Notes from my visit to a small firm that builds site vehicles to order, one customer at a time. They want a four-wheeled unmanned ground vehicle that patrols fenced sites, carries loads and tows a small trailer, so that guards and fitters need not walk the round. They expect 60 a year, in the middle of the price range, and each customer bolts his own equipment on top.

- Payload 300 kg, often two 600 x 400 mm crates end to end.
- Tows a 500 kg trailer on level ground; its drawbar may jerk with up to 1,500 N. The drawbar is 320 mm high and has a 20 mm drop pin.
- 20 km/h laden on hard, level ground. Grass all day. Ramps of 10 degrees, laden, for a minute at a time.
- Ten hours' patrol on grass at 6 km/h, unladen, on one charge. Supply 48 V; drive rated at 1,000 W in all.
- It rides in a freight lift: at most 1.8 m long and 1.1 m wide, and 180 kg empty. Loads are lifted on by hand, so the deck may be 600 mm high at most.
- It turns round between walls 5.5 m apart.
- At least 120 mm of ground clearance. One wheel driven into a 100 mm kerb must bend nothing.
- Outdoors in all weathers, IP44.
- Driven by handset or over the mobile network, with a view ahead and distance sensing at both ends.
- If power or the safety radio fails, it stops and stays put, also laden on the ramp. Somebody beside it, clear of the drawbar, must be able to stop it by hand.

The maker is a sheet-metal and welding shop. At this volume it will pay for no moulds or press tools, and it cannot cut gears. One fitter assembles each vehicle.

---

**One kilowatt and a ten-degree ramp**

I start with mass, since everything hangs on it. Hull about 78 kg, battery 36, wheels with hubs 28, rear axle with motor 24 and the rest a little over 20 make about 187 kg. That is over the 180 allowed. I size everything for 206 kg empty and 506 laden, about 1,240 N on each wheel: the 19 kg on top cover the brackets of the customer's equipment, or a heavier motor.

Tyres of 19x7.00-8 have a radius of 241.5 mm. On 10 degrees, with a rolling resistance of 0.03, the rover needs 4,964 x 0.203 = 1,009 N, or 244 N m at the axle. Level grass at 0.08 takes 96 N m. At 20 km/h on a hard road, 149 N x 5.56 m/s / 0.93 is 890 W at the motor.

Skid steering would save the steering gear. But turning on the spot at a friction of 0.7 takes 0.7 x 4,964 x 0.405 / 0.78 = 1,800 N on each side, or about 440 N m per side, and it tears up grass. Four hub motors would need four controllers and would share the same kilowatt. I choose one motor on a bought transaxle with a differential, and steered front wheels.

The motor gives 6.4 N m, and 18 at its peak. Through 26 to 1 at 93 % that is 155 and 435 N m at the axle. Grass is inside the rating; the ramp is not, but the peak covers it for a short time, and the controller cuts back on a hot winding. At 20 km/h the motor turns at 5,700 rpm, so it must be a type that allows field weakening.

The differential can be locked, so one wheel may take the whole 435 N m. On a 22 mm shaft, two 6 x 6 x 45 keys then bear about 435 / 0.011 / 2 / (39 x 2.5) = 200 MPa. A single key would see 400, above the yield of the C45 hub.

**Getting the battery under the deck**

On grass at 6 km/h the tyres need 162 N x 1.67 m/s = 270 W, about 340 from the battery. With some 140 for computer, coils and lamps I reckon on 480 W, so ten hours take 4.8 kWh: 48 V, 100 Ah, in a case 265 x 500 x 230 mm. Standing on the main floor it would reach z = 589, and with straps, lid and deck rails it would pass 600. So it hangs in a well between the axles, with its top at 430. That leaves room above it for a tray for the customer's instruments.

The frame is S235 tube, 30 x 30 x 3: two lower and two upper rails, 306 between centres, joined by 130 mm uprights. If the payload lies evenly, a top rail carries 1.1 N/mm over 570 mm between uprights. At a rivet-nut hole that is 45,000 / 1,900 = 24 MPa. Sheet 1.5 mm thick closes the frame to a tub, and 3 mm sheet forms the outer skin. Between the wheels the tub's walls stay bare, for sponsons there would add 6 kg and carry nothing.

The deck is one lid of 3 mm aluminium on a foam gasket. In steel it would weigh 13 kg more (0.82 m2 x 3 mm x 5.15). Its two stiffeners are aluminium too, and are welded on with aluminium wire. Two 6 mm aluminium rails clamp the deck with twelve M8 screws, 240 apart, and longer screws bolt a payload on. The rails are 430 over their outer edges and flat for about 1,330, so two crates sit on them.

Under the belly, whatever passes below the skid plate's edge at 188 mm meets a ramp that starts at 193, then slides along four runners at 150. A 6 mm guard covers the gear case, with its underside at 145.

**Four wheels down without springs**

Sprung arms at each corner mean many pivots to weld and ream. A rigid front axle would lift a wheel on rough ground. I pivot the front beam in the middle, 3.5 degrees each way, which lets one front wheel stand 48 mm above the other. The beam is S355 tube, 60 x 30 x 4.

A wheel forced over a 100 mm kerb needs 1,240 x 196 / 142 = 1,715 N horizontally. The pivot pin alone would be a poor hold against that, so two 8 mm horn plates on the lower rails guide the beam 172 mm from the middle, between acetal slippers. The beam then sees 1,715 x 218 / 5,920 = 63 MPa there, and 190 for a blow three times as hard.

Each knuckle is a fork of 10 mm S355 with a welded spindle. One tie rod joins them, and its arms lean in so that the outer wheel turns 21.6 degrees when the inner one turns 30. A self-locking 48 V actuator of 2,500 N pushes the left knuckle. With the brakes off, the wheels roll round their kingpins and the tyres scrub with about 0.7 x 1,240 N x 63 mm (two thirds of half the tyre's width) = 55 N m each. Straight ahead, on a 112 mm lever, that is 980 N. Right lock is the worst place: the lever shrinks to 89 mm and the inner wheel turns 2.2 times as fast as the outer, so it takes 55 x 3.2 / 0.089 = 1,980 N.

**Stopping when the power has gone**

Laden on 10 degrees the rover pulls downhill with 862 N. A brake on the motor alone would ask a friction of 0.35 of the rear tyres, too much for wet grass. Braking all four wheels halves that. So a spring-applied 16 N m brake sits on the motor's tail, and a spring-applied actuator pulls two 110 mm front drums through Bowden cables. The drums alone give 2 x 130 / 0.2415 = 1,080 N. The differential lock is shut by springs too, so the motor's brake still works when only one rear tyre grips.

A stop button on each rear corner and a radio stop lie in series, and each opens both the feed and the return of these coils, without help from the processor. The radio stop acts 0.5 s after its link is lost. The price is that its pendant must be in range even when the rover is driven over the mobile network.

**What sixty a year allows**

Laser, press brake, saw, lathe and MIG torch make nearly everything, so sheet pieces are flat or have straight bends. The tub is welded in a jig and powder-coated afterwards, with fitted holes plugged. Fenders, skid plate and tail panel are screwed on, since they will be damaged first. Kingpin holes are reamed after the spindles are welded in, because the weld would pull them out of line. Transaxle, motor, brakes, actuators, wheels, bearings and, but for the controller board, the electrical units are bought.

Both axles are built up on the bench and, once the power plate is in, raised into the hull from below. Then come wheels, electronics tray and harness. Cables pass the battery in a duct on each side wall and leave the tub through glands. The battery is lowered between sloped chocks and strapped down, and the deck goes on last.

**Against the brief**

- Payload 300 kg: to be tested under load. Stresses in the rails are low, and with the load in the middle each wheel carries 127 kg of its rated 180. All of it 300 mm off the middle would put 182 on each wheel of one axle, so the deck must be marked for heavy loads.
- Crates: met, with 1,200 mm of them on 1,330 of flat rail.
- Trailer: a level road takes 72 N m of the rated 155, at about 11 km/h. The eye, 320 mm up, has a flared 25 mm bore for the pin and sees 1,500 / 208 = 7 MPa; the cross tube that carries it sees 1,500 x 276 / 4 / 2,550 = 41, of a yield of 235. Met on hard, level ground. Level grass takes 191 N m, which the motor gives only for a short time, and it is no load for ramps. With an empty deck and no brackets, grass takes 687 x 9.81 x 0.08 x 0.2415 = 130 N m, which is inside the rating, but the two driven tyres then carry only 917 N and need a friction of 130 / 0.2415 / 917 = 0.59. That rules out wet grass, and dry grass is to be tested. Wet grass would take ballast above the rear axle, and the buyer must say whether he tows there. Must a full deck and the trailer cross grass together for longer? That is for the buyer to say, as it would take a stronger and heavier motor.
- 20 km/h laden: to be tested. The sum leaves a tenth in hand, and air drag on a tall load takes part of that.
- Grass: met, at 96 of 155 N m. Ramp: to be tested. It takes 244 N m of a peak of 435, and how long the motor stands that is open. The climb also asks a friction of about 0.4 of the two driven tyres, which a wet grass bank will not give. If any ramp is of grass, the front wheels must be driven too; that is another question for the buyer.
- Ten hours: to be tested. The sum comes out at exactly ten, with no reserve for cold or an ageing battery. An aged one will fall short, so the 140 W of the electrics must shrink or the battery must grow, and its mass with it.
- 48 V and 1,000 W: met, by the battery and the single drive motor.
- Size: met, at 1,622 mm long, 970 wide over the tyres and 526 high over the rails.
- Empty mass: missed, at about 187 kg, 4 % over, even with the aluminium deck and the bare sides. The 3 mm steel of frame and skin is the price of a hull that is easily welded and takes knocks. For the lift that price is too high: 7 kg must still come out, and 2 mm instead of 3 in these 31 kg of tube and skin would take out 10. Whether 2 mm is strong enough has to be worked out, and the hull will dent sooner.
- Turning: met, about 4.8 m over the front fenders' corners.
- Clearance: met, 145 mm on round tyres; laden, they may squat by 25 before it fails.
- Kerb: the beam has strength in hand; the whole path through knuckle and horn plates is to be tested, and so are the rear axle's hangers.
- Steering laden at a standstill: to be tested at right lock, where the margin is smallest.
- IP44: to be tested.
- Control and sensing: met, with a handset receiver, a 4G modem, a camera ahead and two ultrasonic sensors at each end; but over the mobile network only while the stop pendant is in range. Whether that covers a whole site is open; if not, the radio stop needs a repeater.
- Stopping and holding: holding on the ramp is met by calculation, at a friction of 0.18. Stopping on the way down needs more, and is to be tested.
- Hand stop: met, with a button on each rear corner, in reach from its own side. With a single button, somebody on the other side would have to cross the drawbar or go round the nose.
- One fitter: to be tried. For the 36 kg battery and the axles he needs a hoist and a lifting table.
- Cost: not costed, so the middle of the price range isn't shown; the bought units must be quoted first.

One more weak spot is service: a bolted-on payload must come off before the deck can be lifted.

The model that follows still has the 3 mm steel. I will not release it until the buyer has answered on the trailer and the ramps, and the hull is light enough for the lift, for a heavier motor would count toward the same 180 kg.

design.py (build123d, millimetres) builds the pieces and their assembly, and ends with product, the parts list, where each made piece names the folder of its shop programs. Its other words: bodies: what moves as one, the first standing still; joins: how the copies of a body hold; joints: a tree, each at 0 in the pose drawn; stops: copies that meet at the end of a range; loops: pins that close a linkage; couples: gears, screws, belts and cables; rolls: how it runs on the floor; cables: drawn only; order: each copy with the way it comes from, and how far; show: about six seconds of the product at work; along: threaded on before the wire is fixed; bends: pressed aside as the other moves; carries: the load of its use; yearly: how many are made in a year; spec: the ratings, loads, sizes and flows of such a product; drives: what moves each axis; tools: tool points with their payload; unit: two parts of one bought reducer or screw. Part 1 of 4:

FILE: design.py
"""DronesHub a four-wheeled patrol and carrier rover: the nose points to -y, its left side is +x."""
import math

from build123d import *


# Running gear
TYRE_D, TYRE_W, BEAD_D, RIM_W = 483, 190, 203, 140  # tyre 19x7.00-8 on a rim 8 x 5.5 inch
KNOBS, KNOB_ARC, KNOB_W, KNOB_H = 22, 11, 14, 6.5  # in each of five staggered rows
KNOB_BAR_ARC, KNOB_BAR_W = 2.5, 22  # across both ends of each knob in the three middle rows
SHOULDER_BAR_W, SHOULDER_KNOB_W = 15, 8  # the knobs of the two outer rows are waisted too
KNOB_ROWS = ((235, 0, 0, 0), (228.5, 55, 14, 0.5), (228.5, -55, -14, 0.5), (212, 84, 54, 0), (212, -84, -54, 0))  # radius, offset, lean, stagger
AXLE_Z, AXLE_Y, WHEEL_X = TYRE_D / 2, 405, 390
SEAT_X, DISC_T = 408, 4  # where the rim's disc bears on the hub
WHEEL_PCD, WHEEL_BOLTS, CAP_D, PILOT_D = 80, 4, 136, 56

# Sheet, plate and tube
SKIN_T, TUB_T, RIB_T, PLATE_T, LUG_T = 3, 1.5, 4, 6, 8
TUBE, TUBE_WALL, TUBE_R = 30, 3, 3
BAR_W, BAR_T = 20, 12
SEAM, LENS_SEAM = 2, 1.5  # gaps round the deck and the lens

# Deck and rails
DECK_Z, DECK_FLAT, DECK_HALF, DECK_EDGE_Z = 520, 215, 283, 515
KINK_Y, DECK_REAR, DECK_REAR_HALF = -610, 735, 255
EDGE_FRONT, EDGE_REAR = -572, 694  # ends of the deck's folded edges
RAIL_IN, RAIL_TIP, RAIL_TIP_R, RAIL_REAR = 135, 161, 6, 720
RAIL_SCREW_Y, RAIL_PITCH, RAIL_SCREWS, RAIL_HOLE, RAIL_SINK = -540, 240, 6, 10, 18  # flush black screws; longer ones bolt a payload on
GASKET_T, STOP_RING_T, RIVET_NUT_HEAD, RIVET_NUT_D = 4, 1.2, 1.5, 11  # each nut is set through its ring; the deck stops on them with its gasket squeezed by a third
STIFFENER, STIFFENER_GAP = (270, 20), 5  # under the deck, inside each end of the frame

# Nose
NOSE_Y, NOSE_Z, NOSE_LEAN, NOSE_TOP_HALF, NOSE_HALF = -766, 512, 15, 160, 208
BROW_Z, LIP_TOP, LIP_Y, LIP_Z = 494, 402, -719, 380
CHEEK_REAR = ((-585, 450), (-590, 438), (-603, 408), (-627, 356))  # cut back, for the steered tyre would strike it
LENS_TOP, LENS_BOTTOM = 462, 439
LENS_TIP = ((-635, 484), (-621, 438), (-650, 429))
RETAINER_LAP = 5

# Skid plate
SKID_Y, SKID_TOP, SKID_BOTTOM, SKID_LEAN = -745, 379, 188, 36
SKID_TOP_HALF, SKID_WIDE, SKID_WIDE_Z = 215, 247, 262
SKID_FOOT_HALF = 203  # lower corners cut back to clear the steered tyres
NOTCH_HALF, NOTCH_FLARE, NOTCH_TOP_Z, NOTCH_LOW_Z = 119, 18, 360, 213
SKID_CHEEK = ((249, -632, 352), (-658, 296))
CHIN_TOP, CHIN_BOTTOM = 340, 185
CHIN_WINDOW_HALF, CHIN_WINDOW_Z = 110, (230, 320)  # behind the skid plate
SKID_STUD_X, SKID_STUD_Z = 135, (238, 290)

# Fenders
FENDER_X, FENDER_Z, FENDER_RISE, FENDER_FOOT_Z = 476, 509.5, 4.5, 458
FRONT_FENDER = ((286, -569), (474, -550), (FENDER_X, -289), (408, -209), (DECK_HALF, -224))
FRONT_FLAP = ((363, -675, 435), (266, 429))
REAR_FENDER = ((281, 291), (473, 308), (FENDER_X, 620))
REAR_FLAP = ((379, 194, 441), (276, 452))
OUTRIGGER_Y, OUTRIGGER_X, OUTRIGGER_TIP = ((-540, -267), (330, 600)), 360, 8  # each fender lies on two
FENDER_SCREW_Y, FENDER_SCREW_Z = [(front + 50, (front + rear) / 2, rear - 50) for front, rear in OUTRIGGER_Y], 471

# Tail
TAIL_Y, TAIL_Z, TAIL_HALF, TAIL_BOTTOM = 784, 505, 205, 340  # upright for the ultrasonic sensors, level on top for the antennas
TAIL_SIDE_Y, TAIL_SIDE_Z, UNDER_DECK = 624, 430, 510
PANEL, PANEL_Z, PANEL_WINDOW, PANEL_PITCH = (398, 150), 427, (300, 84), (184, 120)
PANEL_GASKET_T, PANEL_NUT_D = 2, 9  # the panel stops on the rivet nuts' heads with its gasket squeezed by a quarter
HITCH_Y, HITCH_R, HITCH_W, HITCH_BORE, HITCH_FLARE = 830, 26, 110, 25, 2  # a 20 mm hitch pin leans 28 degrees in the flared bore

# Frame and tub
FRAME_X, FRAME_FRONT, FRAME_REAR, UPRIGHT_L = 153, -600, 730, 130
FRAME_TOP = DECK_Z - SKIN_T - STOP_RING_T - RIVET_NUT_HEAD
LOWER_TOP = FRAME_TOP - TUBE - UPRIGHT_L
FRAME_BOTTOM, FLOOR_Z = LOWER_TOP - TUBE, LOWER_TOP + TUB_T
BAY_HALF, WALL_IN = FRAME_X - TUBE / 2, FRAME_X + TUBE / 2
WALL_OUT, WALL_TOP = WALL_IN + TUB_T, FRAME_TOP - TUBE_R - 1
WELL_Y, WELL_Z, WELL_TUBE_Y, BAY_Y = 276, 165, 150, 285
UPRIGHT_Y = (FRAME_FRONT + TUBE / 2, -BAY_Y, BAY_Y, FRAME_REAR - TUBE / 2)
BULKHEAD_Y, BULKHEAD_Z, BULKHEAD_TOP, LIGHT_GAP_Y, SKIRT_Y = -706, 345, 503, -725, -555
HANGER_HALF, HANGER_W, PAD_Z, PAD_BOLT_Y = 70, 50, 275, 40

# Belly. What passes under the skid plate meets a ramp, slides on the runners, and is kept off the gear case by a guard
WELL_FLAT, WELL_KNEE = 170, 193  # half the level floor; the height at which both ramps begin
RAKE = (WELL_KNEE - WELL_Z) / (WELL_Y - WELL_FLAT)
RUNNER_X, RUNNER_Z, RUNNER_TIP = (-120, -40, 40, 120), 150, 2
GUARD_W, GUARD_Z, GUARD_SCREW_Y, GUARD_HOLE, GUARD_SINK = 60, 151, 48, 9, 18  # it lies on two bosses under the gear case
GUARD_FLAT, GUARD_LIPS, GUARD_BEND_R = 67, ((-126, 42), (105, 22)), 10  # from the rear axle; each lip's end and its rise

# Steering
KINGPIN_X, BEAM_W, BEAM_H, BEAM_WALL, BEAM_ROCK = 300, 30, 60, 4, 3.5
# The beam rocks between two guides, which take a wheel's blow on a kerb into the lower rails; the pivot pin carries the weight
GUIDE_HALF, GUIDE_LAP, GUIDE_FOOT_Z, GUIDE_FOOT_W, GUIDE_KNEE = 80, 20, 196, 20, (45, 235)
SLIPPER, SLIPPER_WALL, SLIPPER_Z, SLIPPER_LEAD = (20, 24), 6, (201, 281), 30  # width and depth of the wear strip; its face's ends; the mitre that leads the beam in
SLIPPER_PLAY = 0.15  # a strip of shim in the groove makes up for the tube's tolerance
GUIDE_SLOT = BEAM_W / 2 + SLIPPER_PLAY + SLIPPER_WALL
SLIPPER_SCREW_Y, SLIPPER_HOLE = GUIDE_SLOT + GUIDE_FOOT_W / 2, 5.5
PIN_D, BUSH_D, BUSH_L, BUSH_FLANGE, BUSH_FLANGE_T, BUSH_PRESS = 16, 22, 15, 28, 3, 0.04  # flanged bush ISO 4379 16 x 22 x 15, s6 in H7
BOSS_D, BOSS_HOLE, BOSS_L, NIPPLE_Z = 32, 32.2, 76, 22  # the nipple fills the room between the bushes, and old grease leaves at their flanges
KNUCKLE_T = 10  # the back of a knuckle's fork carries the steering torque from one leg to the other; the actuator's lug is of the same plate
SHIM_T, END_PLAY = 1, 0.1  # each shim is picked from 0.1 to 2 to suit its fork as bent
FORK = BOSS_L / 2 + BUSH_FLANGE_T + END_PLAY + SHIM_T  # half the gap in a knuckle and in the pivot bracket
PIN_HEAD_D, PIN_HEAD_H, PIN_HEAD_Z = 24, 8, FORK + KNUCKLE_T + 1  # the head stands clear, so the nut never draws the fork shut
PIN_L = PIN_HEAD_Z + FORK
SPIGOT_D, SPIGOT_L, PIN_TAIL = 12, 6, 28  # a plain spigot takes the shear in the far lug; M12 beyond it, tightened to 30 N m
BRACKET_HALF, BRACKET_TIP, BRACKET_BEND_R, BRACKET_SCREWS = 62, 24, 10, (96, 48)
PIVOT_TUBE_Y, PIVOT_PAD_L, BRACKET_TOP = 48, 120, FRAME_BOTTOM - BAR_T
LUG_BEND_R, KNUCKLE_W, KNUCKLE_BACK = 16, 70, 38
ARM_Z, ARM_BACK, ARM_IN, ARM_R = AXLE_Z - FORK, 96, 50, 18
DRAG_IN, DRAG_AHEAD = 30, 112  # the left knuckle's arm for the actuator
LOCK, LOCK_STOP_D, LOCK_STOP_L = 30, 20, 25  # the inner wheel's angle at which its arm meets the stop
MAGNET_D, MAGNET_HOLE, MAGNET_T = 12, 12.1, 5  # a plastic carrier keeps the magnet's field out of the steel
ROD_END_B, ROD_END_H, ROD_END_OUT = 16, 54, 34  # rod end ISO 12240-4 M12
TIE_L = 2 * (KINGPIN_X - ARM_IN)
ACTUATOR_CLOSED, STROKE, ACTUATOR_L = 320, 100, 359  # pin to pin; the last with the wheels straight
ACTUATOR_X, ACTUATOR_Z = KINGPIN_X - DRAG_IN - ACTUATOR_L, AXLE_Z + FORK + KNUCKLE_T / 2
CLEVIS_R, CLEVIS_T, CLEVIS_SLOT, CLEVIS_THROAT, EYE_PIN, EYE_BUSH_D = 14, 29.6, KNUCKLE_T + 0.6, 26, 12, 14  # wrapped bush ISO 3547 12 x 14 x 10
LUG_ROOT, LUG_ROOT_X = 52, -97
BUFFER_D, BUFFER_H, BUFFER_STUD = 30, 15, 20  # the beam meets the rubber at 2 degrees, and the steel rim round it before the tyre meets the fender
STOP_POST, STOP_POST_D, STOP_CUP_D = 32, 42, 36
ANGLE_SENSOR_Z, ANGLE_SCREW_Y = AXLE_Z + PIN_HEAD_Z + PIN_HEAD_H + 2, 15

# Hubs, along the axle from the rim's seat
FRONT_HUB_D, REAR_HUB_D, HUB_FLANGE_D, HUB_FLANGE_T, HUB_PILOT_L = 66, 44, 100, 10, 3.5
BEARING_D, BEARING_OD, BEARING_B, BEARING_SEAT = 25, 52, 37, 51.97  # sealed double-row wheel bearing 25 x 52 x 37 in a seat P7
CLIP_GROOVE_D, CLIP_GROOVE_W, CLIP_T = 55, 2.15, 2  # circlip DIN 472 52
SLIP = 0.02  # off the diameter of spindle, half shaft and spigot
FRONT_HUB_L, REAR_HUB_L, NUT_SEAT, HUB_THREAD, HUB_WASHER = 65, 70, 21, 14, (15, 35, 5)  # washer DIN 6340
BEARING_Z = -NUT_SEAT - BEARING_B
STUB_D, STUB_KEY, KEY_L = 22, 6, 45  # two parallel keys DIN 6885 6 x 6, for with the differential locked one wheel may take all the torque

# Front brakes, along the axle from the rim's seat
DRUM_D, DRUM_WALL, DRUM_WEB, DRUM_L = 110, 4, 3, 46  # the web is clamped between hub and rim
SHOE_Z, SHOE_PLAY, BACK_PLATE_Z, BACK_PLATE_T = (-42, -17), 0.3, -52, 4
ANCHOR_Y, ANCHOR_D, ANCHOR_HOLE, ANCHOR_EAR, ANCHOR_THREAD = 44, 16, 8.2, 24, 16  # two posts, screwed to ears of the knuckle
BRAKE_ENTRY = (40, 30)  # where the cable enters the back plate: behind and above the axle
BRAKE_BOW = (215, -325, 325)  # the top of the left cable's bow, in the hull's frame
PULLER, PULLER_Z, PULLER_FOOT, PULLER_STUDS = (44, 190), 272, (130, 92), ((50, 34), (-50, -34))  # the brake actuator, on the well's front wall

# Transaxle, motor and brake
STAGE_1, STAGE_2 = (1.5, 15, 74), (2, 15, 79)  # module, pinion, wheel
RATIO_1, RATIO_2 = STAGE_1[2] / STAGE_1[1], STAGE_2[2] / STAGE_2[1]
LAY_Y = STAGE_2[0] * (STAGE_2[1] + STAGE_2[2]) / 2
MOTOR_Y = LAY_Y + STAGE_1[0] * (STAGE_1[1] + STAGE_1[2]) / 2
MOTOR_D, MOTOR_L, MOTOR_BOLT, END_SHIELD = 120, 175, 50, 14
BRAKE_D, BRAKE_L, BRAKE_PCD, BRAKE_FLANGE, BRAKE_BORE, BRAKE_OUTLET = 128, 57.4, 112, 9, 15, 20
BRAKE_SCREWS = (90, 210, 330)
LEVER_Z, LEVER_L, LEVER_PIN, LEVER_SWING = 44, 132, 6, 10  # the brake's hand release stands upright in the shelter between side wall and tyre
DOG_Z, DOGS, LOCK_COLLAR, LOCK_COIL = (33.5, 40), 4, (38, 16), (76, 36)  # the differential's lock; diameter and length of its collar and its coil
FLANGE_Z, PAD_T, TUBE_D, TUBE_END = 4, 8, 50, SEAT_X - REAR_HUB_L - 2

# Battery and trays
BATTERY, BATTERY_PLAY = (265, 500, 230), 1.5
MAT_T, STRAP_X, STRAP_W, STRAP_STUD_Y = 3, 65, 40, 283
CHOCK_T, END_CHOCK_X = 20, 90
SIDE_CHOCK = (WALL_IN - BATTERY[0] / 2 - BATTERY_PLAY, 80, 8, 20)  # width, height; width and height of the slope that leads the battery in
END_CHOCK = (WELL_Y - TUB_T - BATTERY[1] / 2 - BATTERY_PLAY, 128, 18, 50, RAKE)  # it stands on the ramp
BATTERY_Z = WELL_Z + TUB_T + TUBE + MAT_T
BATTERY_TOP = BATTERY_Z + BATTERY[2]
STRAP_PAD, STRAP_PAD_Y, STRAP_Z = (36, 50, 6), 217, BATTERY_TOP + 4  # the foam is squeezed by a third
BAY_TRAY, BAY_TRAY_Y, BAY_STUD_Y = (186, 380, 66), -50, 140
POWER_PLATE, POWER_Y, POWER_STUDS = (270, 322), 472, (246, 298)
TRAY, TRAY_Y, TRAY_MOUNTS, MOUNT_D, MOUNT_H = (270, 260), -435, (200, 200), 20, 20
TRAY_HOLE, TRAY_SINK, TRAY_SUNK, MOUNT_THREAD, FLOOR_SEAL_T = 6.6, 16.5, 1.5, 6, 1  # both screws end 0.5 short of the mount's floor
WELD_STUD_HOLE = 10  # clears the flange of a weld stud M8
POWER_TOP, TRAY_TOP = FLOOR_Z + PLATE_T, FLOOR_Z + MOUNT_H + PLATE_T
EAR, EAR_T, SOCKET_H, DUCT, DUCT_Z = 12, 3, 8, (25, 380, 60), 454
UNITS = {  # where it stands; width, length, height; its sockets
    "Motor controller": ((60, 522, POWER_TOP), (110, 166, 50), ((-36, -62), (36, -62), (30, 60), (-10, 60), (-40, 10))),
    "Main fuse": ((98, 368, POWER_TOP), (34, 66, 30), ((0, -20), (0, 20))),
    "Charge fuse": ((-16, 400, POWER_TOP), (24, 60, 24), ((0, -18), (0, 18))),
    "Contactor": ((30, 368, POWER_TOP), (60, 66, 50), ((16, 8), (-16, 8), (0, -22))),
    "Fuse block": ((-24, 560, POWER_TOP), (36, 100, 28), ((0, -40), (0, -24), (0, -8), (0, 8), (0, 24), (0, 40))),
    "Steering relay": ((-15, 470, POWER_TOP), (30, 28, 28), ((0, 7), (0, -7))),
    "24 V converter": ((-82, 431, POWER_TOP), (60, 90, 35), ((10, 30), (-10, -30))),
    "Radio stop": ((-76, 342, POWER_TOP), (60, 36, 40), ((-16, 0), (16, 0))),
    "12 V converter": ((-82, 548, POWER_TOP), (60, 90, 30), ((0, 30), (16, -30), (-4, -30))),
    "Computer": ((72, -372, TRAY_TOP), (112, 100, 45), ((40, 35), (-40, 0), (30, -35), (-10, -35), (12, 35), (-14, 35))),
    "Router": ((96, -502, TRAY_TOP), (66, 90, 26), ((6, 20), (-18, -28), (22, -2), (22, -28), (-18, 0))),
    "Modem": ((22, -502, TRAY_TOP), (60, 80, 24), ((0, -28), (0, 10))),
    "Radio receiver": ((-116, -490, TRAY_TOP), (30, 50, 14), ((0, 14), (0, -14))),
    "Steering driver": ((-60, -505, TRAY_TOP), (70, 76, 28), ((-22, 20), (16, 20), (0, -24))),
}
BOARD, BOARD_AT, BOARD_T, STANDOFF_H = (130, 100), (-62, -372), 1.6, 10
BOARD_HOLES = [(x, y) for x in (-60, 0, 60) for y in (-45, 45)]
STANDOFFS = [(BOARD_AT[0] + x, BOARD_AT[1] + y) for x, y in BOARD_HOLES]
BOARD_Z, PLUG_H = TRAY_TOP + STANDOFF_H, 10
PLUGS = {  # the board's latching plugs, from its middle; no two are of the same series and number of poles
    "supply": (-49, 42), "stop": (-35, 42), "contactor": (-16, 42), "brake": (17, 42), "rear lamps": (43, 42),
    "angle": (-47, -42), "steering": (-31, -42), "front sonar": (-14, -42), "front lamps": (17, -42), "receiver": (40, -42),
    "drive": (58, 22), "rear sonar": (58, 0), "computer": (58, -22), "radio stop": (-58, 26), "front brake": (-58, -20)}

# Lamps, sensors and switches
STUD_HOLE, BUTTON_HOLE, GLAND_HOLE = 16.5, 22.5, 20.5  # M16, the 22 mm panel hole of IEC 60947-5-1, M20
SEAL_T, SEAL_GAP = 1.2, 1  # rubber washer under a fitting, free and squeezed
HEADLAMP_X, LAMP_Z, SIDE_LAMP_Y, SONAR_X, SLOT_Z = 90, 451, -668, 95, 370
NOSE_GLANDS, MOTOR_GLAND, REAR_GLANDS = ((-20, -650), (60, -650), (-60, -650)), (90, 682), ((50, 682), (124, 650), (124, 682))
WALL_GLAND, STOP_X, STOP_Z = (660, 400), 244, 465  # a stop button is on each of the tail's corners, in reach from its side and off the drawbar's line
PANEL_ROWS, PANEL_OUTER_X, PANEL_INNER_X, ANTENNA = (25, -25), 135, 55, (70, 760)  # the rows from the panel's middle
PANEL_HOLES = [(STUD_HOLE, [(side * PANEL_OUTER_X, row) for row in PANEL_ROWS for side in (1, -1)]),
               (BUTTON_HOLE, [(PANEL_INNER_X, PANEL_ROWS[0]), *[(side * PANEL_INNER_X, PANEL_ROWS[1]) for side in (1, -1)]])]
PANEL_SCREWS = [(column * PANEL_PITCH[0], row * PANEL_PITCH[1] / 2) for row in (1, -1) for column in (1, 0, -1)]


# ---- Sheet metal ----

def tan(degrees):
    return math.tan(math.radians(degrees))


def facet(a, b, c):
    """The plane through three corners of the hull, facing outward."""
    a, b, c = Vector(a), Vector(b), Vector(c)
    normal = (b - a).cross(c - a)
    return Plane(a, b - a, normal if normal.dot(a - Vector(0, 0, 350)) > 0 else -normal)


def spot(plane, x=None, y=None, z=None):
    """The point of a plane that has two given coordinates."""
    known = Vector(x or 0, y or 0, z or 0)
    free = Vector(x is None, y is None, z is None)
    return known + free * ((plane.origin - known).dot(plane.z_dir) / free.dot(plane.z_dir))


def other_side(points):
    return [Vector(-p.X, p.Y, p.Z) for p in map(Vector, points)]


def across(half):
    """An outline from its left half."""
    return [*map(Vector, half), *other_side(half)[::-1]]


def corners_of(size, at=(0, 0)):
    return [(at[0] + u * size[0] / 2, at[1] + v * size[1] / 2) for u in (1, -1) for v in (1, -1)]


def both(plane):
    """A plane and its twin on the right side."""
    origin, normal = other_side([plane.origin, plane.z_dir])
    return [plane, Plane(origin, z_dir=normal)]


def trimmed(corners, limits, depth=Vector()):
    """An outline cut back until it, and the sheet's depth under it, lies behind each limit."""
    corners = [Vector(p) for p in corners]
    for limit in limits:
        over = [(p - limit.origin).dot(limit.z_dir) + max(depth.dot(limit.z_dir), 0) for p in corners]
        kept = []
        for p, q, u, v in zip(corners, corners[1:] + corners[:1], over, over[1:] + over[:1]):
            kept += [p] * (u <= 1e-6) + ([p + (q - p) * (u / (u - v))] if min(u, v) < -1e-6 and max(u, v) > 1e-6 else [])
        corners = kept
    return corners


def drawn_on(plane, points):
    return [(q.X, q.Y) for q in (plane.to_local_coords(Vector(p)) for p in points)]


def flat_plate(t, plane, corners, against=()):
    """A flat panel, its face on z = 0, trimmed to butt against its neighbours; plane.location puts it on the hull."""
    with BuildPart() as panel:
        with BuildSketch():
            Polygon(*drawn_on(plane, trimmed(corners, against, plane.z_dir * -t)), align=None)
        extrude(amount=-t)
    return panel.part


def folded(t, face, facets, radius=None, against=(), windows=()):
    """A bent panel from the corners of its facets. The first lies on `face`, with the metal behind it;
    each further facet is a flange, whose first two corners are its bend line."""
    radius, outlines = radius or t, [[Vector(p) for p in corners] for corners in facets]
    normals, bends, set_backs = [face.z_dir], [], [[] for _ in facets]
    for flange, (a, b, *_) in enumerate(outlines[1:], 1):
        base = next(k for k in range(flange) if all(abs((p - outlines[k][0]).dot(normals[k])) < 1e-3 for p in (a, b)))
        line = (b - a).normalized()
        back, on = (max((p - a - line * (p - a).dot(line) for p in outlines[k]), key=abs).normalized() for k in (base, flange))
        normals.append(on.cross(back.cross(normals[base])))
        angle, outward = 180 - back.get_angle(on), on.dot(normals[base]) < 0
        reach = radius + t if outward else -radius
        set_back = abs(reach) * tan(angle / 2)
        set_backs[base].append(Plane(a + back * set_back, z_dir=-back))
        set_backs[flange].append(Plane(a + on * set_back, z_dir=-on))
        hinge = Axis(a + back * set_back - normals[base] * reach, on.cross(back))
        bends.append((base, flange, a + back * set_back, a + on * set_back, hinge, angle))
    flats = []
    for corners, normal, cuts in zip(outlines, normals, set_backs):
        plane = Plane(corners[0], z_dir=normal)
        with BuildSketch(plane) as flat:
            Polygon(*drawn_on(plane, trimmed(corners, [*cuts, *against], normal * -t)), align=None)
            for window in windows:
                if all(abs(plane.to_local_coords(Vector(p)).Z) < 1e-3 for p in window):
                    Polygon(*drawn_on(plane, window), align=None, mode=Mode.SUBTRACT)
        flats.append(flat.sketch)
    with BuildPart() as panel:
        for flat, normal in zip(flats, normals):
            extrude(flat.faces(), amount=t, dir=-normal)
        for base, flange, start, end, hinge, angle in bends:
            line, deep = hinge.direction, normals[base] * -t
            edges = [[sorted((edge @ u - root).dot(line) for u in (0, 1)) for edge in flats[k].edges()
                      if all((edge @ u - root).cross(line).length < 1e-4 for u in (0, 1))] for k, root in ((base, start), (flange, end))]
            for low, high in ((max(p[0], q[0]), min(p[1], q[1])) for p in edges[0] for q in edges[1]):
                if high > low:
                    p, q = start + line * low, start + line * high
                    revolve(Face(Wire.make_polygon([p, q, q + deep, p + deep])), hinge, angle)
    return panel.part


def level(z, up=1):
    return Plane((0, 0, z), (1, 0, 0), (0, 0, up))


def station(y, back=1):
    return Plane((0, y, 0), (1, 0, 0), (0, back, 0))


def beside(x, left=1):
    return Plane((x, 0, 0), (0, 1, 0), (left, 0, 0))


def pierce(plane, points, d, depth=10):
    """Round holes, square to a panel, in the piece that is being built."""
    for point in points:
        extrude(Face(Wire.make_circle(d / 2, Plane(point, z_dir=plane.z_dir))), amount=depth, both=True, mode=Mode.SUBTRACT)


def leaning(y, z, degrees):
    """A plane across the rover through (y, z), whose top leans outward."""
    return facet((0, y, z), (1, y, z), (0, y + math.copysign(tan(degrees), y), z + 1))


DECK_CORNER, EDGE_CORNER = Vector(DECK_FLAT, KINK_Y + 6, DECK_Z), Vector(DECK_HALF, EDGE_FRONT, DECK_EDGE_Z)
DECK_EDGE = facet(DECK_CORNER, EDGE_CORNER, (DECK_FLAT, 0, DECK_Z))
DECK_SLOPE = facet((0, KINK_Y, DECK_Z), (1, KINK_Y, DECK_Z), (0, NOSE_Y, NOSE_Z))
NOSE = leaning(NOSE_Y, NOSE_Z, NOSE_LEAN)
NOSE_CORNER, BROW_CORNER, LIP_CORNER = Vector(NOSE_TOP_HALF, NOSE_Y, NOSE_Z), spot(NOSE, NOSE_HALF, z=BROW_Z), spot(NOSE, NOSE_HALF, z=LIP_TOP)
CHEEK = facet(BROW_CORNER, LIP_CORNER, EDGE_CORNER)
LIP = facet(LIP_CORNER, *other_side([LIP_CORNER]), (0, LIP_Y, LIP_Z))
SKID = leaning(SKID_Y, SKID_TOP, SKID_LEAN)
CHIN = SKID.offset(-SKIN_T)
FENDER = facet((DECK_HALF, 0, FENDER_Z), (DECK_HALF, 1, FENDER_Z), (DECK_HALF + 1, 0, FENDER_Z + tan(FENDER_RISE)))
TAIL, TAIL_TOP = Plane((0, TAIL_Y, PANEL_Z), (-1, 0, 0), (0, 1, 0)), level(TAIL_Z)
TAIL_CHEEK = facet(spot(TAIL, TAIL_HALF, z=TAIL_Z), spot(TAIL, TAIL_HALF, z=TAIL_BOTTOM), (DECK_HALF, EDGE_REAR, UNDER_DECK))
STOP_FACES = both(Plane(spot(TAIL_CHEEK, STOP_X, z=STOP_Z), z_dir=TAIL_CHEEK.z_dir))
RAMP = facet((0, -WELL_FLAT, WELL_Z), (1, -WELL_FLAT, WELL_Z), (0, -WELL_Y, WELL_KNEE))
RAIL_HOLES = [(side * FRAME_X, RAIL_SCREW_Y + k * RAIL_PITCH) for side in (1, -1) for k in range(RAIL_SCREWS)]
ANTENNAS = [(side * ANTENNA[0], ANTENNA[1]) for side in (1, -1)]
SKID_STUDS = [spot(CHIN, side * SKID_STUD_X, z=z) for side in (1, -1) for z in SKID_STUD_Z]


# ---- Outer skin ----

def make_deck():
    middle = across([(DECK_FLAT, KINK_Y, DECK_Z), (DECK_FLAT, DECK_REAR, DECK_Z)])
    edge = [DECK_CORNER, (DECK_FLAT, DECK_REAR, DECK_Z), spot(DECK_EDGE, DECK_REAR_HALF, DECK_REAR), (DECK_HALF, EDGE_REAR, DECK_EDGE_Z), EDGE_CORNER]
    slope = [middle[-1], middle[0], NOSE_CORNER, *other_side([NOSE_CORNER])]
    with BuildPart() as deck:
        add(folded(SKIN_T, level(DECK_Z), [middle, edge, other_side(edge), slope], radius=4))
        pierce(level(DECK_Z), [(x, y, DECK_Z) for x, y in RAIL_HOLES], RAIL_HOLE)
    return deck.part


def make_deck_stiffener():  # it keeps the deck flat on its gasket, and its slopes lead the deck into the frame
    half, depth = STIFFENER[0] / 2, STIFFENER[1]
    with BuildPart() as bar:
        with BuildSketch():
            Polygon((half, 0), (-half, 0), (-half, -depth / 2), (6 - half, -depth), (half - 6, -depth), (half, -depth / 2), align=None)
        extrude(amount=SKIN_T / 2, both=True)
    return bar.part


def make_left_deck_rail():
    bar = [(RAIL_IN, KINK_Y, DECK_Z), (DECK_FLAT, KINK_Y, DECK_Z), (DECK_FLAT, RAIL_REAR, DECK_Z), (RAIL_IN, RAIL_REAR + 8, DECK_Z)]
    tip = [*bar[:2], (RAIL_TIP, NOSE_Y, NOSE_Z), (RAIL_IN, NOSE_Y, NOSE_Z)]
    with BuildPart() as rail:
        add(folded(PLATE_T, level(DECK_Z, -1), [bar, tip], radius=10))
        fillet(rail.edges().filter_by(lambda e: e.center().Y < NOSE_Y + 1 and abs(e.length - PLATE_T) < 0.01), RAIL_TIP_R)
        with Locations(*[(x, y, DECK_Z + PLATE_T) for x, y in RAIL_HOLES if x > 0]):
            CounterSinkHole(RAIL_HOLE / 2, RAIL_SINK / 2, counter_sink_angle=90)
    return rail.part


def make_right_deck_rail():
    with BuildPart() as rail:
        add(mirror(make_left_deck_rail(), Plane.YZ, mode=Mode.PRIVATE))
    return rail.part


def light_band(grow, depth=0):
    """The light strip's outline on the nose and on both cheeks, grown all round, so far under the skin."""
    nose, cheek = NOSE.offset(-depth), CHEEK.offset(-depth)
    sink = (NOSE.z_dir + CHEEK.z_dir) * (-depth / (1 + NOSE.z_dir.dot(CHEEK.z_dir)))
    up = (BROW_CORNER - LIP_CORNER).normalized()
    top, bottom = spot(NOSE, NOSE_HALF, z=LENS_TOP) + up * grow + sink, spot(NOSE, NOSE_HALF, z=LENS_BOTTOM) - up * grow + sink
    tip = [spot(CHEEK, y=y + grow, z=z + (grow if z > LENS_TOP else -grow)) - cheek.z_dir * depth for y, z in LENS_TIP]
    side = [bottom, top, *tip]
    return nose, [across([bottom, top]), side, other_side(side)]


def nose_half(front, cheek):
    with BuildPart() as shell:
        add(folded(SKIN_T, NOSE, [front, cheek, other_side(cheek)]))
    return shell.part


def make_upper_nose():
    _, top, *tip = light_band(0)[1][1]
    front = trimmed(across([top, BROW_CORNER, NOSE_CORNER]), [DECK_SLOPE.offset(-SKIN_T - SEAM)], NOSE.z_dir * -SKIN_T)
    cheek = [top, BROW_CORNER, EDGE_CORNER, *[spot(CHEEK, y=y, z=z) for y, z in CHEEK_REAR[:2]], tip[1], tip[0]]
    return nose_half(front, trimmed(cheek, [station(EDGE_FRONT - SKIN_T - SEAM - 1)]))


def make_lower_nose():
    bottom, _, *tip = light_band(0)[1][1]
    cheek = [LIP_CORNER, bottom, tip[2], tip[1], *[spot(CHEEK, y=y, z=z) for y, z in (*CHEEK_REAR[1:], (LIP_Y, LIP_Z))]]
    return nose_half(across([LIP_CORNER, bottom]), cheek)


def make_light_lens():
    with BuildPart() as lens:
        add(folded(SKIN_T, *light_band(-LENS_SEAM)))
    return lens.part


def make_lens_retainer():
    face, band = light_band(2 * RETAINER_LAP, SKIN_T)
    front, *sides = light_band(-RETAINER_LAP, SKIN_T)[1]
    windows = [trimmed(front, both(beside(NOSE_HALF - 20))), *[trimmed(side, [station(BROW_CORNER.Y + 35, -1)]) for side in sides]]
    with BuildPart() as retainer:
        add(folded(TUB_T, face, band, windows=windows))
    return retainer.part


def make_left_brow():
    upright = lambda a, b: Plane(a, z_dir=(b - a).cross(Vector(0, 0, 1)))
    root = Vector(DECK_FLAT, KINK_Y, DECK_Z)
    deck_seams = [upright(root, NOSE_CORNER).offset(-SEAM), upright(EDGE_CORNER, DECK_CORNER).offset(-SEAM)]
    corner = Plane(BROW_CORNER, z_dir=NOSE.z_dir + CHEEK.z_dir).offset(-6)
    inner, outer = [root, BROW_CORNER, NOSE_CORNER], [root, BROW_CORNER, EDGE_CORNER]
    with BuildPart() as brow:
        add(folded(SKIN_T, facet(*inner), [inner, outer], against=[NOSE.offset(-SKIN_T), CHEEK.offset(-SKIN_T), corner, *deck_seams]))
    return brow.part


def make_right_brow():
    with BuildPart() as brow:
        add(mirror(make_left_brow(), Plane.YZ, mode=Mode.PRIVATE))
    return brow.part


def make_nose_lip():
    under_nose = Plane(LIP_CORNER, z_dir=BROW_CORNER - LIP_CORNER)
    return flat_plate(SKIN_T, LIP, across([LIP_CORNER, spot(CHEEK, y=LIP_Y, z=LIP_Z)]), [under_nose, *both(CHEEK.offset(-SKIN_T))])


def make_chin():
    with BuildPart() as chin:
        add(flat_plate(SKIN_T, CHIN, across([spot(CHIN, SKID_FOOT_HALF - 8, z=z) for z in (CHIN_BOTTOM, CHIN_TOP)])))
        with Locations(*drawn_on(CHIN, SKID_STUDS)):
            Hole(WELD_STUD_HOLE / 2)
        with BuildSketch() as window:
            Polygon(*drawn_on(CHIN, across([spot(CHIN, CHIN_WINDOW_HALF, z=z) for z in CHIN_WINDOW_Z])), align=None)
            fillet(window.vertices(), 15)
        extrude(amount=SKIN_T, both=True, mode=Mode.SUBTRACT)
    return chin.part


def make_skid_plate():
    flare = NOTCH_HALF + NOTCH_FLARE
    half = [spot(SKID, x, z=z) for x, z in ((NOTCH_HALF, NOTCH_TOP_Z), (flare, SKID_TOP), (SKID_TOP_HALF, SKID_TOP), (SKID_WIDE, SKID_WIDE_Z),
                                            (SKID_WIDE - 14, SKID_WIDE_Z - 26),
                                            (SKID_FOOT_HALF, SKID_BOTTOM), (flare, SKID_BOTTOM), (NOTCH_HALF, NOTCH_LOW_Z))]
    heel, (y, z) = SKID_CHEEK
    side = facet(half[2], half[3], heel)
    cheek = [half[3], half[2], spot(side, y=LIP_Y, z=LIP_Z - 4), heel, spot(side, y=y, z=z)]
    with BuildPart() as skid:
        add(folded(SKIN_T, SKID, [across(half), cheek, other_side(cheek)]))
    return skid.part


def fender(outline, flap, inner, screws):
    """A left fender: its top, the flap at its front and the flange that is screwed to the side wall."""
    top = [spot(FENDER, x, y) for x, y in (*outline, *inner)]
    tip, (x, z) = flap
    ends = (screws[-1] + 35, screws[0] - 35)
    flange = [*[spot(FENDER, WALL_OUT, y) for y in ends], *[(WALL_OUT, y, FENDER_FOOT_Z) for y in ends[::-1]]]
    with BuildPart() as wing:
        add(folded(SKIN_T, FENDER, [top, [*top[:2], tip, spot(facet(*top[:2], tip), x, z=z)], flange], radius=4))
        pierce(beside(0), [(WALL_OUT, y, FENDER_SCREW_Z) for y in screws], 6.6)
    return wing.part


def make_front_left_fender():
    return fender(FRONT_FENDER, FRONT_FLAP, ((WALL_OUT, -280), (WALL_OUT, -558), (DECK_HALF - 3, -558)), FENDER_SCREW_Y[0])


def make_rear_left_fender():
    return fender(REAR_FENDER, REAR_FLAP, ((WALL_OUT, REAR_FENDER[-1][1]), (WALL_OUT, 302), (DECK_HALF - 8, 302)), FENDER_SCREW_Y[1])


def make_front_right_fender():
    with BuildPart() as wing:
        add(mirror(make_front_left_fender(), Plane.YZ, mode=Mode.PRIVATE))
    return wing.part


def make_rear_right_fender():
    with BuildPart() as wing:
        add(mirror(make_rear_left_fender(), Plane.YZ, mode=Mode.PRIVATE))
    return wing.part


def make_tail_shell():
    low, high = spot(TAIL, TAIL_HALF, z=TAIL_BOTTOM), spot(TAIL, TAIL_HALF, z=TAIL_Z)
    fold = [spot(TAIL_CHEEK, DECK_HALF, z=z) for z in (UNDER_DECK, TAIL_SIDE_Z)]
    cheek = [low, high, spot(TAIL_CHEEK, y=FRAME_REAR, z=TAIL_Z), *fold]
    side = [*fold, (DECK_HALF, TAIL_SIDE_Y + 25, TAIL_SIDE_Z), (DECK_HALF, TAIL_SIDE_Y, UNDER_DECK)]
    with BuildPart() as shell:
        add(folded(SKIN_T, TAIL, [across([low, high]), cheek, other_side(cheek), side, other_side(side)]))
        with BuildSketch(TAIL):
            RectangleRounded(*PANEL_WINDOW, 6)
            with Locations(*PANEL_SCREWS):
                Circle(PANEL_NUT_D / 2)
        extrude(amount=-SKIN_T, mode=Mode.SUBTRACT)
        for face in STOP_FACES:
            pierce(face, [face.origin], BUTTON_HOLE)
    return shell.part


def make_tail_top():
    high = spot(TAIL, TAIL_HALF, z=TAIL_Z)
    corners = across([high, (DECK_HALF, FRAME_REAR, TAIL_Z)])
    bends = both(Plane(high, z_dir=TAIL.z_dir + TAIL_CHEEK.z_dir).offset(-5))
    with BuildPart() as top:
        add(flat_plate(SKIN_T, TAIL_TOP, corners, [TAIL.offset(-SKIN_T), *both(TAIL_CHEEK.offset(-SKIN_T)), *bends]))
        with Locations(*ANTENNAS):
            Hole(STUD_HOLE / 2)
    return top.part


def make_tail_panel():  # its lamps, sensors, switches and sockets are fitted on the bench
    with BuildPart() as panel:
        with BuildSketch():
            RectangleRounded(*PANEL, 8)
            for d, places in (*PANEL_HOLES, (6.6, PANEL_SCREWS)):
                with Locations(*[(-x, y) for x, y in places]):  # as seen from behind
                    Circle(d / 2, mode=Mode.SUBTRACT)
        extrude(amount=SKIN_T)
    return panel.part


def make_tail_gasket():
    with BuildPart() as gasket:
        with BuildSketch():
            RectangleRounded(*PANEL, 8)
            RectangleRounded(*PANEL_WINDOW, 6, mode=Mode.SUBTRACT)
            with Locations(*PANEL_SCREWS):
                Circle(7.5, mode=Mode.SUBTRACT)
        extrude(amount=PANEL_GASKET_T)
    return gasket.part


# ---- Wheels ----

def turned(*outline):
    """A round piece about z from its half section, as (radius, z)."""
    with BuildPart() as piece:
        with BuildSketch(Plane.XZ):
            Polygon(*outline, align=None)
        revolve(axis=Axis.Z)
    return piece.part


def make_tyre():
    crown, side, bead, seat = TYRE_D / 2 - KNOB_H, TYRE_W / 2, BEAD_D / 2, RIM_W / 2
    with BuildPart() as tyre:
        with BuildSketch(Plane.XZ):
            with BuildLine():
                ThreePointArc((crown, 0), (crown - 2, 30), (crown - 8, 60))
                ThreePointArc((crown - 8, 60), (crown - 19, 82), (194, side - 3))
                Polyline((194, side - 3), (193, side), (190, side), (189, side - 2))  # kerb rib
                ThreePointArc((189, side - 2), (155, side - 1), (121, seat + 11))
                Polyline((121, seat + 11), (119, seat + 12), (116, seat + 10), (bead + 11, seat + 4), (bead + 11, seat), (bead, seat),
                         (bead, seat - 13), (116, seat - 9))
                ThreePointArc((116, seat - 9), (160, side - 8), (198, side - 12))
                ThreePointArc((198, side - 12), (crown - 14, 55), (crown - 7, 0))
                Line((crown - 7, 0), (crown, 0))
            make_face()
            mirror(about=Plane.XZ)
        revolve(axis=Axis.Z)
        knobs = []
        for radius, off, lean, stagger in KNOB_ROWS:
            root = Plane.XZ * Location((radius, off), lean) * Pos(1.5, 0)
            bar, waist = (KNOB_BAR_W, KNOB_W) if abs(lean) < 45 else (SHOULDER_BAR_W, SHOULDER_KNOB_W)
            bars = [(bar, 0, KNOB_BAR_ARC), (waist, KNOB_BAR_ARC, KNOB_ARC - KNOB_BAR_ARC), (bar, KNOB_ARC, KNOB_BAR_ARC)]
            knob = Part() + [Rot(0, 0, start) * Solid.revolve(root * Face.make_rect(2 * KNOB_H - 3, wide), arc, Axis.Z) for wide, start, arc in bars]
            knobs += [Rot(0, 0, (k + stagger) * 360 / KNOBS) * knob for k in range(KNOBS)]
        add(knobs, clean=False)
    return tyre.part


def make_rim():
    bead, seat, well, disc = BEAD_D / 2, RIM_W / 2, BEAD_D / 2 - 10, SEAT_X - WHEEL_X
    half = [(well, seat - 32), (bead, seat - 20), (bead, seat), (bead + 9, seat), (bead + 10, seat + 5), (bead + 8, seat + 5), (bead + 7, seat + 2),
            (bead - 2, seat + 2), (bead - 2, seat - 19), (well - 2, seat - 31)]
    with BuildPart() as rim:
        add(turned(*half, (well - 2, disc + DISC_T), (PILOT_D / 2, disc + DISC_T), (PILOT_D / 2, disc), (well - 2, disc), *[(r, -z) for r, z in half[::-1]]))
        with PolarLocations(WHEEL_PCD / 2, WHEEL_BOLTS):
            Hole(5.5)
        with Locations(Location((0, well - 9, 8 - seat / 2), (-60, 0, 0))):
            Cylinder(4, 20)  # valve, on the inner side
    return rim.part


def make_hub_cap():
    with BuildPart() as cap:
        with BuildSketch():
            Circle(CAP_D / 2)
            with PolarLocations(WHEEL_PCD / 2, WHEEL_BOLTS):
                Circle(5.5, mode=Mode.SUBTRACT)
        extrude(amount=TUB_T)
    return cap.part


# ---- Frame and tub ----

BASED, HUNG = (Align.CENTER, Align.CENTER, Align.MIN), (Align.CENTER, Align.CENTER, Align.MAX)


def box_tube(length, w=TUBE, h=TUBE, wall=TUBE_WALL):
    """A length of tube along x, about its middle."""
    with BuildPart() as tube:
        with BuildSketch(Plane.YZ):
            RectangleRounded(w, h, TUBE_R)
            Rectangle(w - 2 * wall, h - 2 * wall, mode=Mode.SUBTRACT)
        extrude(amount=length / 2, both=True)
    return tube.part


FRAME_L, FRAME_Y = FRAME_REAR - FRAME_FRONT, (FRAME_REAR + FRAME_FRONT) / 2


def make_top_rail():
    with BuildPart() as rail:
        add(box_tube(FRAME_L))
        with Locations(*[(y - FRAME_Y, 0, TUBE / 2) for x, y in RAIL_HOLES if x > 0]):
            Hole(RIVET_NUT_D / 2, TUBE_WALL + 1)
    return rail.part


def make_lower_rail():
    return box_tube(FRAME_L)


STOP_RIM = round(FRAME_BOTTOM - AXLE_Z - BEAM_H / 2 / math.cos(math.radians(BEAM_ROCK)) - (FRAME_X + STOP_POST_D / 2) * tan(BEAM_ROCK), 1)

def make_stop_post():
    with BuildPart() as post:
        Cylinder(STOP_POST_D / 2, STOP_RIM, align=HUNG)
        with Locations(Location((0, 0, -STOP_RIM), (180, 0, 0))):
            CounterBoreHole(4, STOP_CUP_D / 2, STOP_RIM - STOP_POST)  # M8, and the buffer's cup
    return post.part


def make_rail_cap():
    with BuildPart() as cap:
        with BuildSketch():
            RectangleRounded(TUBE - 2 * TUBE_WALL - 0.1, TUBE - 2 * TUBE_WALL - 0.1, 1)
        extrude(amount=-SKIN_T)
    return cap.part


def make_cross_tube():
    return box_tube(2 * BAY_HALF)


def make_upright():
    return box_tube(UPRIGHT_L)


def make_well_tube():
    return box_tube(2 * WALL_IN)


def make_outrigger():
    """Drawn as (x, z). Its tongue passes through the side wall and is welded under the top rail."""
    root, tip = (spot(FENDER.offset(-SKIN_T), x, 0).Z for x in (WALL_OUT, OUTRIGGER_X))
    under_rail, inner = FRAME_TOP - TUBE, BAY_HALF + TUBE_R
    with BuildPart() as arm:
        with BuildSketch():
            Polygon((inner, under_rail), (inner, under_rail - OUTRIGGER_TIP), (WALL_IN - 6, FENDER_FOOT_Z), (WALL_OUT + 6, FENDER_FOOT_Z),
                    (OUTRIGGER_X, tip - OUTRIGGER_TIP), (OUTRIGGER_X, tip), (WALL_OUT, root), (WALL_OUT, under_rail), align=None)
        extrude(amount=RIB_T / 2, both=True)
    return arm.part


def make_side_wall():
    sill, well_y, well_z, front = FRAME_BOTTOM + TUBE_R + 1, WELL_Y + 3, WELL_Z - 3, BULKHEAD_Y - 5
    light_gap = [(NOSE_Y, LENS_TOP + 16), (LIGHT_GAP_Y, LENS_TOP + 16), (LIGHT_GAP_Y, LENS_BOTTOM - 13), (NOSE_Y, LENS_BOTTOM - 13)]
    lip = [(spot(NOSE, 0, z=LIP_TOP).Y, LIP_TOP + 4), (LIP_Y + 5, LIP_Z + 4), (front, LIP_Z + 4), (front, CHIN_TOP)]
    skirt = [(front, CHIN_BOTTOM + 4), (SKIRT_Y, CHIN_BOTTOM + 4), (SKIRT_Y, sill)]
    guide = [(-AXLE_Y + end * (GUIDE_HALF + 8), z) for end in (-1, 1) for z in (sill, LOWER_TOP - TUBE_R)[::-end]]  # bares the rail for the axle guide
    well = [(end * y, z) for end in (-1, 1) for y, z in ((well_y, sill), (well_y, WELL_KNEE - 3), (WELL_FLAT, well_z))[::-end]]
    tail = [(FRAME_REAR, sill), (TAIL_Y, TAIL_BOTTOM + 12), (TAIL_Y, TAIL_Z - SKIN_T), (FRAME_REAR, TAIL_Z - SKIN_T), (FRAME_REAR, WALL_TOP)]
    outline = [(NOSE_Y, NOSE_Z - 12), *light_gap, *lip, *skirt, *guide, *well, *tail, (KINK_Y - 30, WALL_TOP)]
    limits = [NOSE.offset(-SKIN_T), TAIL.offset(-SKIN_T)]
    with BuildPart() as wall:
        add(flat_plate(TUB_T, beside(WALL_OUT), [(WALL_OUT, y, z) for y, z in outline], limits))
        with BuildSketch():  # the chin's seat
            Polygon(*[(spot(CHIN.offset(-SKIN_T), 0, z=z).Y - off, z)
                      for off, z in ((0, CHIN_TOP + 4), (0, CHIN_BOTTOM), (150, CHIN_BOTTOM), (20, CHIN_TOP + 4))], align=None)
        extrude(amount=-TUB_T, mode=Mode.SUBTRACT)
        with Locations(*[(y, FENDER_SCREW_Z) for row in FENDER_SCREW_Y for y in row]):
            Hole(3.3)
        with Locations(*[(y, FENDER_FOOT_Z - 0.15) for row in OUTRIGGER_Y for y in row]):
            Box(RIB_T + 0.3, FRAME_TOP - TUBE - FENDER_FOOT_Z + 0.3, 4 * TUB_T,
                align=(Align.CENTER, Align.MIN, Align.CENTER), mode=Mode.SUBTRACT)  # for the outriggers; welded shut
        with Locations((SIDE_LAMP_Y, LAMP_Z), WALL_GLAND):
            Hole(STUD_HOLE / 2)
    return wall.part


def floor(front, rear):
    with BuildPart() as sheet:
        with BuildSketch():
            with Locations((0, (front + rear) / 2)):
                Rectangle(2 * WALL_IN, rear - front)
            with Locations(*[(side * FRAME_X, y) for side in (1, -1) for y in UPRIGHT_Y]):
                Rectangle(TUBE + 0.2, TUBE + 0.2, mode=Mode.SUBTRACT)  # locates each upright, and is welded shut round it
        extrude(amount=TUB_T)
    return sheet.part


def make_front_floor():
    with BuildPart() as sheet:
        add(floor(FRAME_FRONT + TUBE_R, -BAY_Y + TUBE / 2 - TUBE_R))
        with Locations((0, TRAY_Y)), GridLocations(*TRAY_MOUNTS, 2, 2):
            Hole(3.3)
    return sheet.part


def make_rear_floor():
    with BuildPart() as sheet:
        add(floor(BAY_Y - TUBE / 2 + TUBE_R, spot(TAIL.offset(-SKIN_T), 0, z=LOWER_TOP).Y))
        with Locations(MOTOR_GLAND):
            Hole(GLAND_HOLE / 2)
        with Locations(*REAR_GLANDS):
            Hole(STUD_HOLE / 2)
    return sheet.part


def channel(t, half, width, back, tips, radius=None):
    """A U along x, as three facets: its back on z = back, its legs at y = -half and +half, ending at z = tips."""
    web = [(x, y, back) for x, y in ((width / 2, half), (-width / 2, half), (-width / 2, -half), (width / 2, -half))]
    legs = [[(width / 2, y, back), (-width / 2, y, back), (-width / 2, y, tips), (width / 2, y, tips)] for y in (half, -half)]
    return folded(t, level(back, -1), [web, *legs], radius)


def strip(t, width, middle, *ends, radius=None):
    """A bent strip that is `width` along x. Its outer face runs through corners (y, z): the two of its level middle, and on from each of these."""
    facets = [[(x, *corner) for x, corner in ((width / 2, p), (-width / 2, p), (-width / 2, q), (width / 2, q))]
              for line in (middle, *[(start, *end) for start, end in zip(middle, ends)]) for p, q in zip(line, line[1:])]
    return folded(t, level(middle[0][1], -1), facets, radius)


def make_battery_well():
    ends = [[(end * WELL_Y, WELL_KNEE - WELL_Z), (end * WELL_Y, FRAME_BOTTOM - WELL_Z)] for end in (-1, 1)]
    return strip(TUB_T, 2 * WALL_IN, [(-WELL_FLAT, 0), (WELL_FLAT, 0)], *ends)


RAMP_ENDS = [spot(RAMP, WALL_IN, y) for y in (2 - WELL_Y, -WELL_FLAT - 2)]


def make_belly_plate():
    """It doubles the well's front ramp and takes the blow."""
    return flat_plate(SKIN_T, RAMP.offset(SKIN_T), across([p + RAMP.z_dir * SKIN_T for p in RAMP_ENDS]))


def make_belly_runner():
    """Drawn as (y, z). It stands on edge under the belly plate and the well, and across both well tubes."""
    nose, heel = spot(RAMP.offset(SKIN_T), 0, 4 - WELL_Y), RAMP_ENDS[1] + RAMP.z_dir * SKIN_T
    tail, foot = spot(RAMP, 0, 8 - WELL_Y), WELL_FLAT - 10
    with BuildPart() as runner:
        with BuildSketch():
            Polygon((nose.Y, nose.Z), (nose.Y, nose.Z - RUNNER_TIP), (-foot, RUNNER_Z), (foot, RUNNER_Z), (-tail.Y, tail.Z - RUNNER_TIP), (-tail.Y, tail.Z),
                    (WELL_FLAT, WELL_Z), (-foot, WELL_Z), (heel.Y + 4, heel.Z), (heel.Y, heel.Z), align=None)
        extrude(amount=RIB_T / 2, both=True)
    return runner.part


def make_gear_guard():
    """The origin is on its top face, under the rear axle."""
    with BuildPart() as guard:
        add(strip(PLATE_T, GUARD_W, [(-GUARD_FLAT, -PLATE_T), (GUARD_FLAT, -PLATE_T)], *[[(y, rise - PLATE_T)] for y, rise in GUARD_LIPS], radius=GUARD_BEND_R))
        with Locations(*[Location((0, end * GUARD_SCREW_Y, -PLATE_T), (180, 0, 0)) for end in (1, -1)]):
            CounterSinkHole(GUARD_HOLE / 2, GUARD_SINK / 2, PLATE_T, counter_sink_angle=90)
    return guard.part


def make_bulkhead():
    face = across([(WALL_IN, BULKHEAD_Y, BULKHEAD_Z), (WALL_IN, BULKHEAD_Y, BULKHEAD_TOP)])
    shelf, roof = (across([(WALL_IN, BULKHEAD_Y, z), (WALL_IN, FRAME_FRONT, z)]) for z in (BULKHEAD_Z, BULKHEAD_TOP))
    with BuildPart() as bulkhead:
        add(folded(TUB_T, station(BULKHEAD_Y, -1), [face, *[[flange[-1], *flange[:-1]] for flange in (shelf, roof)]]))
        pierce(station(0), [(x, BULKHEAD_Y, z) for x, z in ((HEADLAMP_X, LAMP_Z), (-HEADLAMP_X, LAMP_Z), (SONAR_X, SLOT_Z), (0, SLOT_Z),
                                                            (-SONAR_X, SLOT_Z))], STUD_HOLE)
        pierce(level(0), [(x, y, BULKHEAD_Z) for x, y in NOSE_GLANDS], STUD_HOLE)
    return bulkhead.part


def make_axle_hanger():
    with BuildPart() as hanger:
        add(channel(PLATE_T, HANGER_HALF, HANGER_W, 0, FRAME_BOTTOM - PAD_Z, radius=8))
        pierce(level(0), [(0, side * PAD_BOLT_Y, 0) for side in (1, -1)], 11)
    return hanger.part


def make_pivot_pad():
    with BuildPart() as pad:
        Box(BAR_W, PIVOT_PAD_L, BAR_T, align=HUNG)
        with GridLocations(0, BRACKET_SCREWS[1], 1, 2):
            Hole(5)  # M10
    return pad.part


def make_pivot_bracket():
    """A U that is reamed and joined to the beam on the bench, and then screwed under the pads; the origin is on the pin's axis."""
    top, out = BRACKET_TOP - AXLE_Z, FORK + LUG_T
    web = across([(BRACKET_HALF, out, top), (BRACKET_HALF, -out, top)])
    legs = [[(-BRACKET_HALF, y, top), *across([(BRACKET_HALF, y, top), (BRACKET_HALF, y, top - TUBE), (BRACKET_TIP, y, -BRACKET_TIP)])[:-1]]
            for y in (out, -out)]
    with BuildPart() as bracket:
        add(folded(LUG_T, level(top), [web, *legs], BRACKET_BEND_R))
        fillet(bracket.edges().filter_by(Axis.Y).group_by(Axis.Z)[0], 14)
        pierce(station(0), [(0, -out, 0)], PIN_D)
        pierce(station(0), [(0, out, 0)], SPIGOT_D)
        pierce(level(0), [(x, y, top) for x, y in corners_of(BRACKET_SCREWS)], 11)
    return bracket.part


def make_axle_guide():
    """Drawn as (y, z) from the front axle's foot. A horn plate, lapped on the lower rail's outer face; the beam rises into its slot."""
    top, crown = FRAME_BOTTOM + GUIDE_LAP, FRAME_BOTTOM + TUBE_R
    half = [(GUIDE_SLOT, crown), (GUIDE_SLOT, GUIDE_FOOT_Z), (GUIDE_SLOT + GUIDE_FOOT_W, GUIDE_FOOT_Z), GUIDE_KNEE, (GUIDE_HALF, FRAME_BOTTOM), (GUIDE_HALF, top)]
    with BuildPart() as guide:
        with BuildSketch() as outline:
            Polygon(*half, *[(-y, z) for y, z in half[::-1]], align=None)
            fillet(outline.vertices().filter_by_position(Axis.Y, crown - 0.1, crown + 0.1), 12)
            fillet(outline.vertices().group_by(Axis.Y)[0], 4)
            with Locations((SLIPPER_SCREW_Y, AXLE_Z), (-SLIPPER_SCREW_Y, AXLE_Z)):
                Circle(SLIPPER_HOLE / 2, mode=Mode.SUBTRACT)
        extrude(amount=LUG_T / 2, both=True)
    return guide.part


def make_guide_slipper():
    """A length of channel that straddles a guide's edge. Its face is y = 0, its legs point to +y, and the origin is level with the axle."""
    (width, depth), (low, high) = SLIPPER, (z - AXLE_Z for z in SLIPPER_Z)
    with BuildPart() as slipper:
        with BuildSketch(Plane.YZ):
            Polygon((0, low), (depth, low - depth * tan(SLIPPER_LEAD)), (depth, high), (0, high), align=None)
        extrude(amount=width / 2, both=True)
        with Locations((0, SLIPPER_WALL, 0)):
            Box(width - 2 * SLIPPER_WALL, depth, 2 * (high - low), align=(Align.CENTER, Align.MIN, Align.CENTER), mode=Mode.SUBTRACT)
        pierce(beside(0), [(0, SLIPPER_WALL + GUIDE_FOOT_W / 2, 0)], SLIPPER_HOLE, width)
    return slipper.part


def make_towing_eye():
    root = FRAME_REAR - TUBE + TUBE_R + 4
    with BuildPart() as plate:
        with BuildSketch():
            Polygon((HITCH_W / 2, root), (HITCH_W / 2, FRAME_REAR), (HITCH_R, HITCH_Y), (-HITCH_R, HITCH_Y), (-HITCH_W / 2, FRAME_REAR),
                    (-HITCH_W / 2, root), align=None)
            with Locations((0, HITCH_Y)):
                Circle(HITCH_R)
        extrude(amount=-LUG_T)
        with Locations((0, HITCH_Y, 0), Location((0, HITCH_Y, -LUG_T), (180, 0, 0))):
            CounterSinkHole(HITCH_BORE / 2, HITCH_BORE / 2 + HITCH_FLARE, counter_sink_angle=90)
    return plate.part


def make_deck_gasket():
    with BuildPart() as gasket:
        with BuildSketch():
            with Locations((0, FRAME_Y)):
                RectangleRounded(2 * (WALL_IN - 1), FRAME_L - 2, 6)
                RectangleRounded(2 * (BAY_HALF + 1), FRAME_L - 2 * TUBE + 2, 4, mode=Mode.SUBTRACT)
            with Locations(*RAIL_HOLES):
                Circle(10, mode=Mode.SUBTRACT)
        extrude(amount=GASKET_T)
    return gasket.part


# ---- Front axle and steering ----

BEAM_END = KINGPIN_X - 6
ANGLE_FOOT_X = (-70, -92)  # the sensor bracket's studs, from the kingpin; their wide holes let the sensor be centred
ARM_LEAN = math.degrees(math.atan2(ARM_IN, ARM_BACK))
LOCK_STOP_X = round(KINGPIN_X - (ARM_R + LOCK_STOP_D / 2) / math.cos(math.radians(ARM_LEAN + LOCK)), 1)


def swung(x, y, degrees):
    return Vector(x, y).rotate(Axis.Z, degrees)


def outer_lock():
    """How far the tie rod turns the outer wheel while the inner one lies on its stop."""
    span, arm = Vector(2 * KINGPIN_X, 0) + swung(-ARM_IN, ARM_BACK, LOCK), math.hypot(ARM_IN, ARM_BACK)
    return math.degrees(math.atan2(span.Y, span.X) + math.acos((arm**2 + span.length**2 - TIE_L**2) / (2 * arm * span.length))) + ARM_LEAN - 90


STEER = [round((Vector(ACTUATOR_L + DRAG_IN, DRAG_AHEAD) + swung(-DRAG_IN, -DRAG_AHEAD, turn)).length - ACTUATOR_L, 1)
         for turn in (-outer_lock(), LOCK)]  # the actuator's travel to right and to left lock


def make_axle_beam():
    with BuildPart() as beam:
        add(box_tube(2 * BEAM_END, BEAM_W, BEAM_H, BEAM_WALL))
        with Locations((KINGPIN_X, 0), (-KINGPIN_X, 0)):
            Hole(BOSS_D / 2)
        with Locations(Plane.XZ):
            Hole(BOSS_HOLE / 2)
        pierce(level(0), [(side * LOCK_STOP_X, 0, -BEAM_H / 2) for side in (1, -1)], LOCK_STOP_D)
    return beam.part


def make_lock_stop():
    with BuildPart() as peg:
        Cylinder(LOCK_STOP_D / 2, LOCK_STOP_L, align=HUNG)
    return peg.part
